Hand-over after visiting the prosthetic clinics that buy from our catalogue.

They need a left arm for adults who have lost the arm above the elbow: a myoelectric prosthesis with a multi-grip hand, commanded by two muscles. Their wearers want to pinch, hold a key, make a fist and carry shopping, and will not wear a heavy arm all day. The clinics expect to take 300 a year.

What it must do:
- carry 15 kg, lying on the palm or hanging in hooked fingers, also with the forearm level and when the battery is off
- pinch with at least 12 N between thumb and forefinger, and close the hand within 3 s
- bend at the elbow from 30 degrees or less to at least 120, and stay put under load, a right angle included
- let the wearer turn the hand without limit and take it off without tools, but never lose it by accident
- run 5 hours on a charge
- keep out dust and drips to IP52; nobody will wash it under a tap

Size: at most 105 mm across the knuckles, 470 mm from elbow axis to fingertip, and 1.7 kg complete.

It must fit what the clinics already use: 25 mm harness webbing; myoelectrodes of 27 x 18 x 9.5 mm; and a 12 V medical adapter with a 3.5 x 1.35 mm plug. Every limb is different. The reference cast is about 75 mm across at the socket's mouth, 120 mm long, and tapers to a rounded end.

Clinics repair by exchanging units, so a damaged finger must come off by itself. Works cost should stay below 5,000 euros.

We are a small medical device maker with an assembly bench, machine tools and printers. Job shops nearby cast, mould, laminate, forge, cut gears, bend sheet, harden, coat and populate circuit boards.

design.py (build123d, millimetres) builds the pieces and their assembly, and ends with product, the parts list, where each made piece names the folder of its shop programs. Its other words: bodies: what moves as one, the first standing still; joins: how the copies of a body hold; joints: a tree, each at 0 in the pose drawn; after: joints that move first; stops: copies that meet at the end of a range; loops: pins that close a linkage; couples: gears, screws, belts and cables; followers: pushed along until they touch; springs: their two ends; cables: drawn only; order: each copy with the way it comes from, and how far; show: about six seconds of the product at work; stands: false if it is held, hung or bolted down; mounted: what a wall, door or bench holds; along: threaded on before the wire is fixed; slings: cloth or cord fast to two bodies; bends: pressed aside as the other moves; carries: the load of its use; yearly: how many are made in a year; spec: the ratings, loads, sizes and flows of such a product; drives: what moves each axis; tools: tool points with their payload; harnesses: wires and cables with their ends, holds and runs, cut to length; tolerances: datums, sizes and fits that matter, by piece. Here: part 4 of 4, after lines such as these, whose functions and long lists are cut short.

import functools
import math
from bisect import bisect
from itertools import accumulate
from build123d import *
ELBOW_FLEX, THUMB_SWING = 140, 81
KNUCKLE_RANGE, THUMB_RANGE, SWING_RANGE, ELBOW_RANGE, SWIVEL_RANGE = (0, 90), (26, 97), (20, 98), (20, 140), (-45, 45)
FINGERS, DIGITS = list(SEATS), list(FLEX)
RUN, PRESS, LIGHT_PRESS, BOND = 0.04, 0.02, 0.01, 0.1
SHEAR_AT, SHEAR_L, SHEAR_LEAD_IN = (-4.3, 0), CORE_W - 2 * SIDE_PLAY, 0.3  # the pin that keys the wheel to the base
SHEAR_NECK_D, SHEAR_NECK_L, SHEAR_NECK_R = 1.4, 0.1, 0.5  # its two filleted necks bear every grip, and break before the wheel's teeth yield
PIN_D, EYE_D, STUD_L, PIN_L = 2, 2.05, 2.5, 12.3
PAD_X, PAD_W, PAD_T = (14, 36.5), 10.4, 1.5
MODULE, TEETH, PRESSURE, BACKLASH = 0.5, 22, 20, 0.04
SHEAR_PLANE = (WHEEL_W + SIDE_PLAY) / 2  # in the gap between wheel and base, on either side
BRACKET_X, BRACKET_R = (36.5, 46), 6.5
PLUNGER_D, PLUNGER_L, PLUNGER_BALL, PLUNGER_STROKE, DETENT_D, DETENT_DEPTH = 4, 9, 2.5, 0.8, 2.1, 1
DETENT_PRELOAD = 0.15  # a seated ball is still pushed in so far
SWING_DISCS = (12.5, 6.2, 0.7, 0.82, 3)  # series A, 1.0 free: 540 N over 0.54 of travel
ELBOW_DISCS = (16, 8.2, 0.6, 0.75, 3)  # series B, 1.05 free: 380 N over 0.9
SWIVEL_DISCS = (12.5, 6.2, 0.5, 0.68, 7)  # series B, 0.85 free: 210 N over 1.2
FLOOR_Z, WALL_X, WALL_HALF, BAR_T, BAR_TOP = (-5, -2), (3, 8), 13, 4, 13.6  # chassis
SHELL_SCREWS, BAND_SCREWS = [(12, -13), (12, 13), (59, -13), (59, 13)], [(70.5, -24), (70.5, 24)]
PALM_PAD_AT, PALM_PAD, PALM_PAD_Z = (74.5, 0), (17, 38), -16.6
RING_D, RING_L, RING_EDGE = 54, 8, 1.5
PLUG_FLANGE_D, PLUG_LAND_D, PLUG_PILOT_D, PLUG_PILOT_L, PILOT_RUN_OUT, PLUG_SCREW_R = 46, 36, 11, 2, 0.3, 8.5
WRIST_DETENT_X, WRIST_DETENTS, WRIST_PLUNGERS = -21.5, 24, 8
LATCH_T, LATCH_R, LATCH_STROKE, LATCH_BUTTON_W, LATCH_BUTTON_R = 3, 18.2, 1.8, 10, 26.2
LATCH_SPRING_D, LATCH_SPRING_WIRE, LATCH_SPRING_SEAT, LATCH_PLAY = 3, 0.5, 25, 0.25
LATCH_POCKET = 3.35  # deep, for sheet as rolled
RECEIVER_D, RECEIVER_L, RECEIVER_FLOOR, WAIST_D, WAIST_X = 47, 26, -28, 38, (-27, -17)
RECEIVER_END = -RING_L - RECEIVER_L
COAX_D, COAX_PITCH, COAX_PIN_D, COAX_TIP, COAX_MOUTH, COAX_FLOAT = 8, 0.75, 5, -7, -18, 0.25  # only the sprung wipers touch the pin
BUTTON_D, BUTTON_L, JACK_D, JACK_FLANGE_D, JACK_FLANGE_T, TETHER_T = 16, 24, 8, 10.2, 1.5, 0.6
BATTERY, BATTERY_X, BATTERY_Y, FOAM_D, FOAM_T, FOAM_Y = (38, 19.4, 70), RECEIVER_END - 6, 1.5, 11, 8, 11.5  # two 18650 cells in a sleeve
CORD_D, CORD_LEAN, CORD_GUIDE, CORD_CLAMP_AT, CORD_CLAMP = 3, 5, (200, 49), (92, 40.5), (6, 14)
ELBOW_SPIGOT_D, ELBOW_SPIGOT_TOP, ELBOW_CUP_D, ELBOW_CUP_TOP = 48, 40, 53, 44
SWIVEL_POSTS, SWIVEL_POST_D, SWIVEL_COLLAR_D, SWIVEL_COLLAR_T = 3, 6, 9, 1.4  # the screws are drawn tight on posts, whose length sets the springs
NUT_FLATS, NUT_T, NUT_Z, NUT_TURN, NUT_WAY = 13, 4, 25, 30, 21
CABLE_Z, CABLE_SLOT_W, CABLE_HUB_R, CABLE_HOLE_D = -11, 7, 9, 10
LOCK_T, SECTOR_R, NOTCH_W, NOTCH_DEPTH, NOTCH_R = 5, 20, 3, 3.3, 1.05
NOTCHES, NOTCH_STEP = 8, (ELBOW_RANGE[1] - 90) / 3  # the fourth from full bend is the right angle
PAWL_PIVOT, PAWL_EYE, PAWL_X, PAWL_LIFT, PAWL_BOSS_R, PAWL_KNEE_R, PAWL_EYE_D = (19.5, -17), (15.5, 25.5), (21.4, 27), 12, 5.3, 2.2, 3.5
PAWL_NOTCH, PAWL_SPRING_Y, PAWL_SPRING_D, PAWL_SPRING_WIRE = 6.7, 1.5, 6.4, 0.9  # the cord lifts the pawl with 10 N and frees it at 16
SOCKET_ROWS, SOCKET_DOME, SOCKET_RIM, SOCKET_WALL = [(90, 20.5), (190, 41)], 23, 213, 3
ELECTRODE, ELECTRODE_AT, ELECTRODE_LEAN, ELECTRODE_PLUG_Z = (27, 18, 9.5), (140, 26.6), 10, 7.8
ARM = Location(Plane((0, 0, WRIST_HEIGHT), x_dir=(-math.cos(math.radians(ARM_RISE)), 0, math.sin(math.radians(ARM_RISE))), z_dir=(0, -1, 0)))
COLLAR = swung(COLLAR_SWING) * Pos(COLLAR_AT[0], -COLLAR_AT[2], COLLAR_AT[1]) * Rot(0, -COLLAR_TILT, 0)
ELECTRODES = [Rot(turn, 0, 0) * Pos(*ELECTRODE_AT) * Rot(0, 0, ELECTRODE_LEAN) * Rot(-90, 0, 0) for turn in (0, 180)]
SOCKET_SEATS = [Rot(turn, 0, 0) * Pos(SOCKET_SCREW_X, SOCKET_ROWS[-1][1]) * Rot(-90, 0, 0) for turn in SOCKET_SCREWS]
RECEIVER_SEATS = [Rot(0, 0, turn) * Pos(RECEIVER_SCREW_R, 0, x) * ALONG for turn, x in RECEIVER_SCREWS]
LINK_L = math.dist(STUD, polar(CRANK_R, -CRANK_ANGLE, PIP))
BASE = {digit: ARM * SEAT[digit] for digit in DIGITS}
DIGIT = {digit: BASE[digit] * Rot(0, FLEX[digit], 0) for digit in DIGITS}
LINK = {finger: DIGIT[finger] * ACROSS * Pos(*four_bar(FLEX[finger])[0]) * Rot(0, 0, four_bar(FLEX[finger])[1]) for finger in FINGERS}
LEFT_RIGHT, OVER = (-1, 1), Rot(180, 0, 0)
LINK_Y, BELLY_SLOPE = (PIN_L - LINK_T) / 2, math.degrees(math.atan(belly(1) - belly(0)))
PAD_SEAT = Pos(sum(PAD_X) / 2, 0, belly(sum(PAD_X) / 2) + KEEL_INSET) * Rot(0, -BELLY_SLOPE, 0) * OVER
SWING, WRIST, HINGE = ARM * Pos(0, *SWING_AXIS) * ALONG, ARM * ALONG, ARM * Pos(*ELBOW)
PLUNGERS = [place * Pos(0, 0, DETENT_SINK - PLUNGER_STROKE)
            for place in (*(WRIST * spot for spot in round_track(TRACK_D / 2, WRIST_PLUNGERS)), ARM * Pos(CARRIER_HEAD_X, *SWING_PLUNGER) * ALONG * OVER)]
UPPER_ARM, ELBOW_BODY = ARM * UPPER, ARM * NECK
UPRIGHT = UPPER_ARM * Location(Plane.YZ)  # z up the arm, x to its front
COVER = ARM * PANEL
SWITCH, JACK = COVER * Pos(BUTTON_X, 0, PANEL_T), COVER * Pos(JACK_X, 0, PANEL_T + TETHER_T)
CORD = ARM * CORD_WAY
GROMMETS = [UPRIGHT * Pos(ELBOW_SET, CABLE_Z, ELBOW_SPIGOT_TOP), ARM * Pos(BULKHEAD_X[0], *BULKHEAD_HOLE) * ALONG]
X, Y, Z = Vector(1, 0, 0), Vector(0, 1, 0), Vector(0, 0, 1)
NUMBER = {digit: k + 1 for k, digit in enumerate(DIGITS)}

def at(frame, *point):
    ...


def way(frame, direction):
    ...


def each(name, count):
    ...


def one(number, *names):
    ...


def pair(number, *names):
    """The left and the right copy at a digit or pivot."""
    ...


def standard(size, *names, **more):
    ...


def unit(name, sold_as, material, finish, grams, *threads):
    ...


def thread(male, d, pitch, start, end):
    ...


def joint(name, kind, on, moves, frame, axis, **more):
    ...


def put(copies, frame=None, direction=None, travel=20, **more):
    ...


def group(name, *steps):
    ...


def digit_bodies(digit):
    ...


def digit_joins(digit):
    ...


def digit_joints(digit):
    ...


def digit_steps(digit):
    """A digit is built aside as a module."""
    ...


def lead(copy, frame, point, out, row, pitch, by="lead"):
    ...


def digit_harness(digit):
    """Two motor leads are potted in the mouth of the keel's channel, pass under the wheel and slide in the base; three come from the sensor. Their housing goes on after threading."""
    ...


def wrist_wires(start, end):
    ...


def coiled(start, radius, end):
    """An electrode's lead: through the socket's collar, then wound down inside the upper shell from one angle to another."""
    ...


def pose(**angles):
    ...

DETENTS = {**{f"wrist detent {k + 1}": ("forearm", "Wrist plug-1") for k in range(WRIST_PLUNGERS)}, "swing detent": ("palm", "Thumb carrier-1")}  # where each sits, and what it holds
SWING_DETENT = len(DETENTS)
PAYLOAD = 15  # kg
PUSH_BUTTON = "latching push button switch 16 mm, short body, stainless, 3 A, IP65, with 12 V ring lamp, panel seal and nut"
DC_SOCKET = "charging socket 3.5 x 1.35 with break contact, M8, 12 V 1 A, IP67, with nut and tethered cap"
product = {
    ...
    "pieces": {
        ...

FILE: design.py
        **unit("Coaxial plug", "coaxial wrist plug, 4 slip rings, 12 V 3 A, with leads", "brass", "gold", 4, thread(True, COAX_D, COAX_PITCH, RECEIVER_END, RECEIVER_FLOOR)),
        **unit("Coaxial socket", "coaxial wrist socket, 4 sprung wipers, 12 V 3 A, with leads", "acetal", "black plastic", 3, thread(True, COAX_D, COAX_PITCH, 0, WALL_X[0] + PLUG_PILOT_L)),
        **unit("Battery", "lithium-ion battery 2S 18650, 7.4 V 3500 mAh, with protection board, thermistor and lead", "lithium cells", "blue plastic", 100),
        **unit("Electrode", "myoelectrode 27 x 18 x 9.5 with amplifier, 5 to 9 V, signal 0 to 5 V", "ABS", "grey plastic", 4.5),
        **unit("Power switch", PUSH_BUTTON, "stainless steel 304", "stainless steel", 12, thread(True, BUTTON_D, 1, 0, -15)),
        **unit("Power button", PUSH_BUTTON, "stainless steel 304", "stainless steel", 2.3),
        **unit("Switch nut", PUSH_BUTTON, "nickel brass", "nickel", 2.4, thread(False, BUTTON_D, 1, 0, -3)),
        **unit("Charging socket", DC_SOCKET, "pa6, glass-filled", "black plastic", 0.97, thread(True, JACK_D, 0.75, -12, 0)),
        **unit("Charging socket cap", DC_SOCKET, "rubber", "black rubber", 0.2),
        **unit("Charging socket nut", DC_SOCKET, "brass, nickel-plated", "nickel", 0.62, thread(False, JACK_D, 0.75, -2, 0)),
        **standard("ISO10642 M2x5", "Axle screw", finish="stainless steel"),
        **standard("ISO10642 M2x8", "Cover screw", finish="stainless steel"),
        **standard("ISO10642 M2.5x6", "Receiver screw", finish="stainless steel"),
        **standard("ISO10642 M2.5x12", "Ring screw", finish="stainless steel"),
        **standard("ISO4762 M2x5", "Main board screw", finish="stainless steel"),
        **standard("ISO4762 M2.5x8", "Base screw", "Cradle screw", finish="stainless steel"),
        **standard("ISO4762 M2.5x10", "Shell screw", finish="stainless steel"),
        **standard("ISO4762 M3x8", "Plug screw", "Bracket screw", "Elbow screw", finish="stainless steel"),
        **standard("ISO4762 M4x20", "Swivel screw", finish="stainless steel"),
        **standard("ISO7380 M3x5", "Socket screw", finish="stainless steel"),
        **standard("TAPPING 2.2x6.5", "Power board screw"),
        **standard("INSERT M2x3", "Cover insert"),
        **standard("INSERT M2.5x4", "Shell insert"),
        **standard("INSERT M3x3", "Socket insert"),
        **standard("INSERT M3x6", "Elbow insert"),
        **standard("ISO4035 M6", "Swing nut", finish="stainless steel"),
        **standard("ISO4035 M8x1", "Axle nut"),
        **standard("ISO7089 M8", "Axle washer", finish="stainless steel"),
        **standard("ISO2338 2x14", "Finger dowel"),
        **standard("ISO2338 2x16", "Thumb dowel"),
        **standard("ORING 27x1.5", "Wrist seal"),
    },
    "bodies": {
        "upper arm": [*one(1, "Inner socket", "Upper shell"), *pair(1, "Swivel lining")],
        "elbow unit": [*one(1, "Elbow ring", "Elbow body", "Swivel plate", "Grommet", "Pawl pin", "Pawl spring"), *pair(1, "Elbow bush", "Friction washer"),
                       *each("Disc spring", SWIVEL_POSTS * SWIVEL_DISCS[4]), *each("Swivel post", SWIVEL_POSTS), *each("Swivel screw", SWIVEL_POSTS), *each("Elbow insert", 4), *each("Elbow screw", 4)],
        "lock pawl": ["Lock pawl-1"],
        "forearm": [*one(1, "Forearm shell", "Lock sector", "Elbow axle", "Axle nut", "Service cover", "Power switch", "Switch nut", "Charging socket", "Charging socket nut", "Battery cradle", "Battery",
                         "Power board", "Wrist receiver", "Coaxial plug", "Wrist ring", "Latch spring", "Axle washer", "Cover gasket", "Charging socket cap"), "Grommet-2",
                    *pair(1, "Cover insert", "Cover screw", "Cradle screw", "Battery pad"), *each("Detent plunger", WRIST_PLUNGERS), *each("Elbow spring", ELBOW_DISCS[4]),
                    *each("Receiver screw", 4), *each("Power board screw", 4), *each("Ring screw", 4)],
        "power button": ["Power button-1"],
        "wrist latch": ["Wrist latch-1"],
        **{name: [f"Detent ball-{k}"] for k, name in enumerate(DETENTS, 1)},
        "palm": [*one(1, "Chassis", "Wrist plug", "Wrist seal", "Coaxial socket", "Main board", "Back shell", "Knuckle band", "Palm cover", "Palm pad", "Thumb bracket", "Stop pin", "Thumb collar", "Thumb boot"),
                 "Knuckle seal-1", *one(SWING_DETENT, "Detent plunger"), *pair(1, "Bracket screw", "Swing bush", "Swing lining"), *each("Plug screw", 4), *each("Main board screw", 4), *each("Shell insert", 6), *each("Shell screw", 6),
                 *each("Knuckle base", 4), *each("Wheel sector", 4), *each("Shear pin", 4), *each("Hall sensor", 4), *each("Base screw", 8), *each("Finger bush", 8), *each("Link stud", 8)],
        "thumb carrier": [*one(1, "Thumb carrier", "Keyed washer", "Swing nut"), *each("Swing spring", SWING_DISCS[4]), *one(5, "Knuckle base", "Wheel sector", "Shear pin", "Hall sensor"), *pair(5, "Base screw", "Finger bush")],
        **{name: copies for digit in DIGITS for name, copies in digit_bodies(digit).items()},
    },
    # Inserts are knurled and melted in, not pressed cold. Screws into metal, the elbow's axle, the swing's nut and the gearheads' noses get threadlocker
    "joins": [
        *([insert, "Inner socket-1", "press"] for insert in each("Socket insert", 3)),
        *([electrode, "Inner socket-1", "glue"] for electrode in each("Electrode", 2)),  # with silicone, which peels
        *([piece, "Elbow body-1", "press"] for piece in (*each("Elbow insert", 4), *each("Elbow bush", 2), "Pawl pin-1")),
        *([lining, "Upper shell-1", "glue"] for lining in each("Swivel lining", 2)),
        *([washer, "Elbow body-1", "glue"] for washer in each("Friction washer", 2)),
        *([insert, "Forearm shell-1", "press"] for insert in each("Cover insert", 2)),
        ["Lock sector-1", "Forearm shell-1", "glue"],
        *([pad, "Wrist receiver-1", "glue"] for pad in each("Battery pad", 2)),
        *([insert, "Back shell-1" if k < len(SHELL_SCREWS) else "Knuckle band-1", "press"] for k, insert in enumerate(each("Shell insert", 6))),
        ["Palm pad-1", "Palm cover-1", "glue"],
        ["Thumb collar-1", "Palm cover-1", "glue"],  # with silicone, which peels when the boot is changed
        *([bush, "Thumb bracket-1", "press"] for bush in each("Swing bush", 2)),
        *([lining, "Thumb bracket-1", "glue"] for lining in each("Swing lining", 2)),
        ["Stop pin-1", "Thumb bracket-1", "glue"],  # m6 in H7, with retaining compound
        *(join for digit in DIGITS for join in digit_joins(digit)),
    ],
    "joints": [
        # 630 N of the disc springs hold the turntable with 7 N m, and 0.1 of wear takes 7% of that; at full bend the lock cord lies in the forearm's trough.
        joint("turntable", "hinge", "upper arm", "elbow unit", UPRIGHT * Pos(0, 0, ELBOW_SPIGOT_TOP), Z, range=list(SWIVEL_RANGE), after={"elbow lock": PAWL_LIFT, "elbow": -2 * NOTCH_STEP},
              holds_by=["Swivel plate-1", "Swivel lining-2"]),
        joint("elbow lock", "hinge", "elbow unit", "lock pawl", ELBOW_BODY * Pos(*PAWL_PIVOT), -Z, range=[0, PAWL_LIFT]),
        joint("elbow", "hinge", "elbow unit", "forearm", HINGE, -Z, range=[end - ELBOW_FLEX for end in ELBOW_RANGE], after={"elbow lock": PAWL_LIFT}, holds_by=["Lock pawl-1", "Lock sector-1"]),
        joint("power button", "slide", "forearm", "power button", SWITCH, -Z, range=[0, 2.5]),
        joint("wrist release", "slide", "forearm", "wrist latch", WRIST * Pos(LATCH_R, 0, LATCH_T / 2 - RING_L), -X, range=[0, LATCH_STROKE]),
        # Eight balls of 14 N on rims of 57 degrees, at a radius of 14.3, hold the wrist with 3.3 N m, and the seal adds 0.5; 15 kg on the palm are 2.7 N m at the worst.
        # With the button pressed they still hold the hand on with 230 N: it comes off only when it is also turned half a click and pulled.
        joint("wrist", "hinge", "forearm", "palm", WRIST * Pos(0, 0, -RING_L), Z, holds_by=["Detent ball-1", "Wrist plug-1"]),
        *(joint(name, "slide", seat, name, place, -Z, range=[-DETENT_PRELOAD, PLUNGER_STROKE - DETENT_PRELOAD]) for (name, (seat, _)), place in zip(DETENTS.items(), PLUNGERS)),
        joint("thumb swing", "hinge", "palm", "thumb carrier", SWING * Pos(0, 0, sum(BRACKET_X) / 2), Z, range=[end - THUMB_SWING for end in SWING_RANGE], holds_by=["Swing lining-2", "Keyed washer-1"]),
        *(hinge for digit in DIGITS for hinge in digit_joints(digit)),
    ],
    "stops": [
        *({"joint": "turntable", "at": end, "between": [screw, "Upper shell-1"]} for end, screw in zip(SWIVEL_RANGE, ("Elbow screw-2", "Elbow screw-4"))),
        {"joint": "elbow lock", "at": PAWL_LIFT, "between": ["Lock pawl-1", "Elbow body-1"]},
        {"joint": "elbow", "at": ELBOW_RANGE[0] - ELBOW_FLEX, "between": ["Lock sector-1", "Elbow body-1"]},
        *({"joint": "wrist release", "at": end, "between": ["Wrist latch-1", "Wrist ring-1"]} for end in (0, LATCH_STROKE)),
        *({"joint": "thumb swing", "at": end - THUMB_SWING, "between": ["Thumb carrier-1", "Stop pin-1"]} for end in SWING_RANGE),
    ],
    "loops": [{"between": [f"{finger} {side} link", f"{finger} tip"], "at": at(LINK[finger], LINK_L, 0, sign * LINK_Y), "axis": way(DIGIT[finger], Y)}
              for finger in FINGERS for side, sign in zip(("left", "right"), LEFT_RIGHT)],
    "couples": [{"follows": f"{digit} worm", "drive": digit, "ratio": TEETH, "between": one(NUMBER[digit], "Worm", "Wheel sector")} for digit in DIGITS],
    "followers": [{"joint": name, "between": [f"Detent ball-{k}", held], "toward": -1} for k, (name, (_, held)) in enumerate(DETENTS.items(), 1)],
    "springs": [
        {"copy": "Pawl spring-1", "from": ["elbow unit", at(ELBOW_BODY, ELBOW_SPIGOT_TOP, PAWL_SPRING_Y)], "to": ["lock pawl", at(ELBOW_BODY, PAWL_X[1], PAWL_SPRING_Y)]},
        {"copy": "Latch spring-1", "from": ["forearm", at(WRIST, -LATCH_SPRING_SEAT, 0, LATCH_POCKET / 2 - RING_L)], "to": ["wrist latch", at(WRIST, LATCH_STROKE - LATCH_R, 0, LATCH_POCKET / 2 - RING_L)]},
    ],
    # The boot is a folded silicone gaiter: its lip is clamped under the collar, its cuff is stretched onto the thumb and bonded, and the knuckle base pushes it aside.
    "slings": [["Thumb boot-1", "palm", "thumb"]],
    "bends": [["Thumb boot-1", f"Knuckle base-{NUMBER['thumb']}"]],
    # 0.9 mN m without end and 2.4 at the current limit, times 112 and 0.7, are 0.07 and 0.19 N m at the gearhead's shaft.
    # The shear pin breaks at about 3.9 N m, before the wheel's teeth yield.
    "drives": [{"joint": digit, "by": one(NUMBER[digit], "Gearmotor", "Gearmotor shaft"), "rated": 0.55, "peak": 1.5, "speed": 36} for digit in DIGITS],
    # The 15 kg lie on the palm, or hang in the four hooked fingers, a quarter in each; there the worms hold them without current.
    "tools": [{"on": "Palm pad-1", "at": at(ARM, *PALM_PAD_AT, PALM_PAD_Z - PAD_T), "payload_kg": PAYLOAD},
              *({"on": f"Finger pad-{NUMBER[finger]}", "at": at(DIGIT[finger] * PAD_SEAT, 0, 0, PAD_T), "payload_kg": PAYLOAD / len(FINGERS)} for finger in FINGERS)],
    "carries": [{"on": ["Chassis-1"], "newtons": 10 * PAYLOAD}],
    # Supply: two lithium cells, 7.4 V 3500 mAh, with their own protection and thermistor.
    #   +7V4, under 2 A, and 2.8 A for the half second in which a grip tightens: battery, slow 2 A fuse, power switch (the stop: it cuts all drives), charging lock-out, wrist slip rings, five H-bridges.
    #   +3V3, 30 mA: regulator on the main board, for processor, radio, the bridges' logic and five Hall sensors.
    #   +EMG, 2 mA: filtered from +7V4 on the power board, for both electrodes.
    # Gearmotor-1 to -5 (7.4 V, 0.28 A without end, limited to 0.73 A; three at most tighten at once): DRV8837 U1 to U5 (1.8 A) with a shunt each, through J1 to J5 and the digit's harness.
    # Hall sensor-1 to -5: analogue inputs of the processor, through the same plugs. The worms lock themselves, so there are no brakes.
    # Electrode-1 (biceps, closes) and -2 (triceps, opens): harness Electrodes to power board J4, then the two wrist harnesses to main board J6.
    # Power switch and charging socket: harness Service cover to power board J2.
    # Charging, from a class II medical adapter of 12 V: an LTC4002 on the power board gives 0.67 A up to 8.4 V, watches the pack's thermistor, and lights the switch's ring.
    "harnesses": [
        *(digit_harness(digit) for digit in DIGITS),
        {"name": "Wrist, hand side", "after": "Main board screw-1",
         "ends": {"wipers": lead("Coaxial socket-1", ARM, (WALL_X[0] + PLUG_PILOT_L, 0, 0), X, -Y, 1.4), "board": {"board": "Main board-1", "ref": "J6", "fitted_in_place": True}},
         "runs": [{"via": ["wipers", 40, at(ARM, 11, 0, 2), at(ARM, 13, 0, 14), at(ARM, 18, 0, 20), "board"], "cover": "sleeve"}], "wires": wrist_wires("wipers", "board")},
        {"name": "Wrist, arm side", "after": "Cradle screw-1",
         "ends": {"rings": lead("Coaxial plug-1", ARM, (RECEIVER_END - 2, 0, -5.5), -Z, -Y, 1.3), "board": {"board": "Power board-1", "ref": "J3", "fitted_in_place": True}},
         "holds": {"tape": {"by": "tape", "on": "Battery cradle-1", "at": at(ARM, -80, 0, -13), "along": way(ARM, X)}},
         "runs": [["rings", 55, at(ARM, -39, 0, -13), at(ARM, -46, 0, -15), "tape", 60, at(ARM, -108, -3, -14), at(ARM, -121, -4, -15), "board"]], "wires": wrist_wires("board", "rings")},
        {"name": "Battery", "after": "Battery-1",
         "ends": {"cells": lead("Battery-1", ARM, (BATTERY_X - BATTERY[2], 1, 0), -X, -Y, 1.6), "board": {"board": "Power board-1", "ref": "J1"}},
         "runs": [["cells", 33, at(ARM, -115, 1, -6), at(ARM, -119, 5, -14), "board"]],
         "wires": [["+BATT", "cells.1", "board.1", "AWG24 silicone red", 1.8], ["GND", "cells.2", "board.2", "AWG24 silicone black", 1.8], ["NTC", "cells.3", "board.3", "AWG26 silicone white", 0.001]]},
        # The next two are long enough to be plugged in while wrist unit and socket are still outside their shells; the slack lies in loops.
        {"name": "Service cover", "after": "Charging socket nut-1",
         "ends": {"switch": lead("Power switch-1", SWITCH, (0, 0, -BUTTON_L), -Z, Y, 3, "solder"), "socket": lead("Charging socket-1", JACK, (0, 0, -17), -Z, Y, 2.6, "solder"),
                  "board": {"board": "Power board-1", "ref": "J2"}},
         "holds": {"fork": {"at": at(ARM, -172, 19, 12), "along": way(ARM, (X + 2 * Z).normalized())}},
         "runs": [["switch", 26, at(ARM, -174, 15, 0), "fork"], ["socket", 38, at(ARM, -184, 20, -8), at(ARM, -177, 20, 2), "fork"],
                  {"via": ["fork", 175, *(at(ARM, *point) for point in ((-160, 14, 20), (-125, 10, 19), (-112, 22, 14), (-114, 29, 0), (-122, 24, -14), (-142, 13, -19))), "board"], "cover": "sleeve"}],
         "wires": [["+FUSED", "board.1", "switch.1", "AWG24 silicone red", 1.8], ["+SWITCHED", "board.2", "switch.2", "AWG24 silicone orange", 1.8], ["GND", "board.4", "socket.1", "AWG26 silicone black", 0.7],
                   ["CHARGE", "board.3", "socket.2", "AWG26 silicone yellow", 0.7], ["NO_PLUG", "board.5", "socket.3", "AWG26 silicone white", 0.001],
                   ["+LAMP", "board.6", "switch.3", "AWG28 silicone violet", 0.01], ["CHARGING", "board.7", "switch.4", "AWG28 silicone blue", 0.01]]},
        {"name": "Electrodes", "after": "Swivel screw-1",
         "ends": {**{side: lead(f"Electrode-{k}", UPPER_ARM * seat, (-ELECTRODE[0] / 2, 0, ELECTRODE_PLUG_Z), -X, Y, 1, "JST SH 3") | {"keyed": "by the colour of its signal wire"}
                     for k, (side, seat) in enumerate(zip(("biceps", "triceps"), ELECTRODES), 1)},
                  "board": {"board": "Power board-1", "ref": "J4", "fitted_in_place": True}},
         "holds": {name: {"by": f"Grommet-{k}", "at": at(place, 0, 0, 2), "along": way(place, Z)} for k, (name, place) in enumerate(zip(("ring", "bulkhead"), GROMMETS), 1)},
         "runs": [["biceps", 230, *coiled(0, 15, 620), "ring"], ["triceps", 220, *coiled(180, 20, 650), "ring"],
                  {"via": ["ring", 90, at(ELBOW_BODY, 22, 2, CABLE_Z), at(ELBOW_BODY, 8, 12, CABLE_Z), at(ARM, -220, 30, CABLE_Z), "bulkhead"], "cover": "sleeve"},
                  {"via": ["bulkhead", 225, *(at(ARM, *point) for point in ((-160, 28, -14), (-120, 16, -20), (-88, 13, -16), (-84, 2, -20), (-100, -9, -17), (-135, -7, -17))), "board"], "cover": "sleeve"}],
         "wires": [[net, f"board.{first + k}", f"{side}.{k + 1}", f"AWG30 flex {colour}", 0.001]
                   for side, first, signal in (("biceps", 1, ("EMG_CLOSE", "green")), ("triceps", 4, ("EMG_OPEN", "yellow"))) for k, (net, colour) in enumerate((("+EMG", "red"), ("GND", "black"), signal))]},
    ],
    "cables": [{"d": CORD_D, "finish": "white plastic",  # the lock cord; it is knotted behind the pawl's eye, and its end hangs slack at the wearer's chest, for the sound hand to pull
                "through": [*(["lock pawl", at(ELBOW_BODY, *PAWL_EYE, z), way(ELBOW_BODY, -Z)] for z in (LOCK_T / 2 + 2, -LOCK_T / 2 - 1)),
                            ["lock pawl", at(ELBOW_BODY, PAWL_EYE[0] + 4, PAWL_EYE[1], -LOCK_T / 2 - CORD_D), way(UPRIGHT, Z)], ["upper arm", at(CORD), way(CORD, Z)],
                            *(["upper arm", at(UPPER_ARM, x, CORD_GUIDE[1]), way(UPRIGHT, Z)] for x in (CORD_GUIDE[0], SOCKET_RIM))]}],
    "order": [
        group("socket", put("Inner socket-1"), *(put(f"Socket insert-{k + 1}", UPPER_ARM * seat, Z) for k, seat in enumerate(SOCKET_SEATS)),
              *(put(f"Electrode-{k + 1}", UPPER_ARM * seat, Z, 30) for k, seat in enumerate(ELECTRODES))),
        group("wrist unit",
              group("cradle", put("Battery cradle-1"), put("Power board-1", ARM, -Z, 40), put(each("Power board screw", 4), ARM, -Z, 40), put("Battery-1", ARM, X, 90)),
              put("Wrist receiver-1"), *(put(one(k, "Detent plunger", "Detent ball"), place, -Z) for k, place in enumerate(PLUNGERS[:WRIST_PLUNGERS], 1)),
              put("Coaxial plug-1", ARM, -X, 35), put(each("Battery pad", 2), ARM, -X), put("@cradle", ARM, -X), put(each("Cradle screw", 2), ARM, -X, 140)),
        group("wrist ring", put("Wrist ring-1"), put("Wrist latch-1", ARM, -X), put("Latch spring-1", ARM, -X)),
        group("service cover", put("Service cover-1"), put(["Power switch-1", "Power button-1"], COVER, Z, 40), put("Switch nut-1", COVER, -Z, 40),
              put(one(1, "Charging socket", "Charging socket cap"), COVER, Z, 25), put("Charging socket nut-1", COVER, -Z, 40)),
        group("forearm", put("Forearm shell-1"), put(each("Cover insert", 2), COVER, Z), put("Cover gasket-1", COVER, Z),
              put("Axle nut-1", path=[way(ARM, move) for move in (NUT_WAY * X, -10 * Z, -50 * X)]), put("Grommet-2", ARM, -X)),
        group("hand", *(digit_steps(digit) for digit in DIGITS),
              group("wrist plug", put("Wrist plug-1"), put("Coaxial socket-1", ARM, -X, 30), put("Wrist seal-1", ARM, -X)),
              group("thumb swing", put("Thumb bracket-1"), put(["Swing bush-1", "Stop pin-1"], ARM, -X), put("Swing bush-2", ARM, X), put("Swing lining-1", ARM, -X), put("Swing lining-2", ARM, X),
                    put("Thumb carrier-1", ARM, -X, 25), put(one(SWING_DETENT, "Detent plunger", "Detent ball"), ARM, X, 25),
                    *(put(piece, ARM, X) for piece in ("Keyed washer-1", *each("Swing spring", SWING_DISCS[4]), "Swing nut-1"))),
              group("back shell", put("Back shell-1"), put(each("Shell insert", 4), ARM, -Z)),
              group("knuckle band", put("Knuckle band-1"), put(pair(3, "Shell insert"), ARM, -Z)),
              put("Chassis-1"), put("@wrist plug", ARM, -X), put(each("Plug screw", 4), ARM, -X, 30), put("Palm cover-1", ARM, -Z, 30), put("Palm pad-1", ARM, -Z),
              put("@thumb swing", ARM * COLLAR, Z, 40), put(each("Bracket screw", 2), ARM, Z, 30),
              put("@thumb", ARM * COLLAR, Z, 40), put(pair(NUMBER["thumb"], "Base screw"), BASE["thumb"], -X, 15), put("Knuckle seal-1", ARM, Z, 30),
              *(step for digit in reversed(FINGERS) for step in (put(f"@{digit}", BASE[digit], X, 60), put(pair(NUMBER[digit], "Base screw"), BASE[digit], -X, 15))),
              put("Main board-1", ARM, Z, 30), put(each("Main board screw", 4), ARM, Z, 30),
              put("@knuckle band", ARM, Z, 30), put("@back shell", ARM, Z, 40), put(each("Shell screw", 6), ARM, -Z, 25)),
        group("elbow ring", put("Elbow ring-1"), put("Grommet-1", UPRIGHT, Z)),
        group("upper shell", put("Upper shell-1"), put("Swivel lining-1", UPRIGHT, -Z), put("Swivel lining-2", UPRIGHT, Z, 180)),
        *(group(f"post {k}", put(f"Swivel post-{k}"), *(put(f"Disc spring-{k * SWIVEL_DISCS[4] - n}", UPRIGHT, -Z) for n in range(SWIVEL_DISCS[4]))) for k in range(1, SWIVEL_POSTS + 1)),
        group("elbow axle", put("Elbow axle-1"), *(put(piece, ARM, Z, 70) for piece in (*each("Elbow spring", ELBOW_DISCS[4])[::-1], "Axle washer-1"))),
        group("lock", put("Lock sector-1"), put("Lock pawl-1", ARM, Z)),
        put("Elbow body-1"), put(each("Elbow insert", 4), UPRIGHT, Z), *(put(piece, ARM, side) for k, side in enumerate((Z, -Z), 1) for piece in one(k, "Elbow bush", "Friction washer")),
        put("@lock", UPPER_ARM, Y, 60), put("Pawl pin-1", ARM, -Z, 45), put("@forearm", ARM, X, 100), put("@elbow axle", ARM, -Z, 70), put("Pawl spring-1", UPRIGHT, Z, 25),
        put("@elbow ring", UPRIGHT, Z), put(each("Elbow screw", 4), UPRIGHT, Z),
        put("@upper shell", UPRIGHT, Z, 45), *(put(copies, UPRIGHT, Z, 180) for copies in ("Swivel plate-1", *(f"@post {k + 1}" for k in range(SWIVEL_POSTS)), each("Swivel screw", SWIVEL_POSTS))),
        put("@socket", UPRIGHT, Z, 130), *(put(f"Socket screw-{k + 1}", UPPER_ARM * seat, Z) for k, seat in enumerate(SOCKET_SEATS)), put("Cord clamp-1", CORD, Z, 50),
        put("@service cover", COVER, Z, 45), put("@wrist unit", ARM, X, 160), *(put(f"Receiver screw-{k + 1}", WRIST * seat, Z) for k, seat in enumerate(RECEIVER_SEATS)),
        put(each("Cover screw", 2), COVER, Z), put("@wrist ring", ARM, X), put(each("Ring screw", 4), ARM, X),
        put("@hand", ARM, X, 35, aside={"Wrist latch-1": way(WRIST, -X * LATCH_STROKE)}),
    ],
    "show": [
        {"move": {"elbow lock": PAWL_LIFT}, "seconds": 0.3},
        {"move": {"elbow": -4 * NOTCH_STEP, **pose(index=0, middle=0, ring=0, little=0, thumb=THUMB_RANGE[0])}, "seconds": 2.5},
        {"move": {"turntable": 30, "wrist": 90, "thumb swing": SWING_RANGE[1] - THUMB_SWING}, "seconds": 1.2},
        {"move": pose(index=52, middle=56, ring=30, little=30, thumb=78), "seconds": 1.6},  # three-finger pinch
        {"move": pose(thumb=60), "seconds": 0.5},
        {"move": {"turntable": 0, "wrist": 0, "thumb swing": SWING_RANGE[0] - THUMB_SWING}, "seconds": 1.2},
        {"move": {"elbow lock": 0}, "seconds": 0.2},
        {"move": pose(index=80, middle=85, ring=85, little=85, thumb=93), "seconds": 1.6},  # key grip
        {"move": pose(index=85, thumb=THUMB_RANGE[0]), "seconds": 1.9},
    ],
    "spec": {"grams": 1350, "volts": 7.4, "ip": 52, "run_hours": 5},
    "tolerances": {"Shear pin": {"features": [*({"at": [SHEAR_NECK_D / 2, 0, side * SHEAR_PLANE], "size": "h9"} for side in LEFT_RIGHT),  # the necks set the breaking torque
                                              {"at": [(PIN_D + PRESS) / 2, 0, -(SHEAR_PLANE + SHEAR_L / 2) / 2], "size": "h7"}]}},  # the last land keeps them in place
    "stands": False,
    "mounted": ["Inner socket-1"],
}
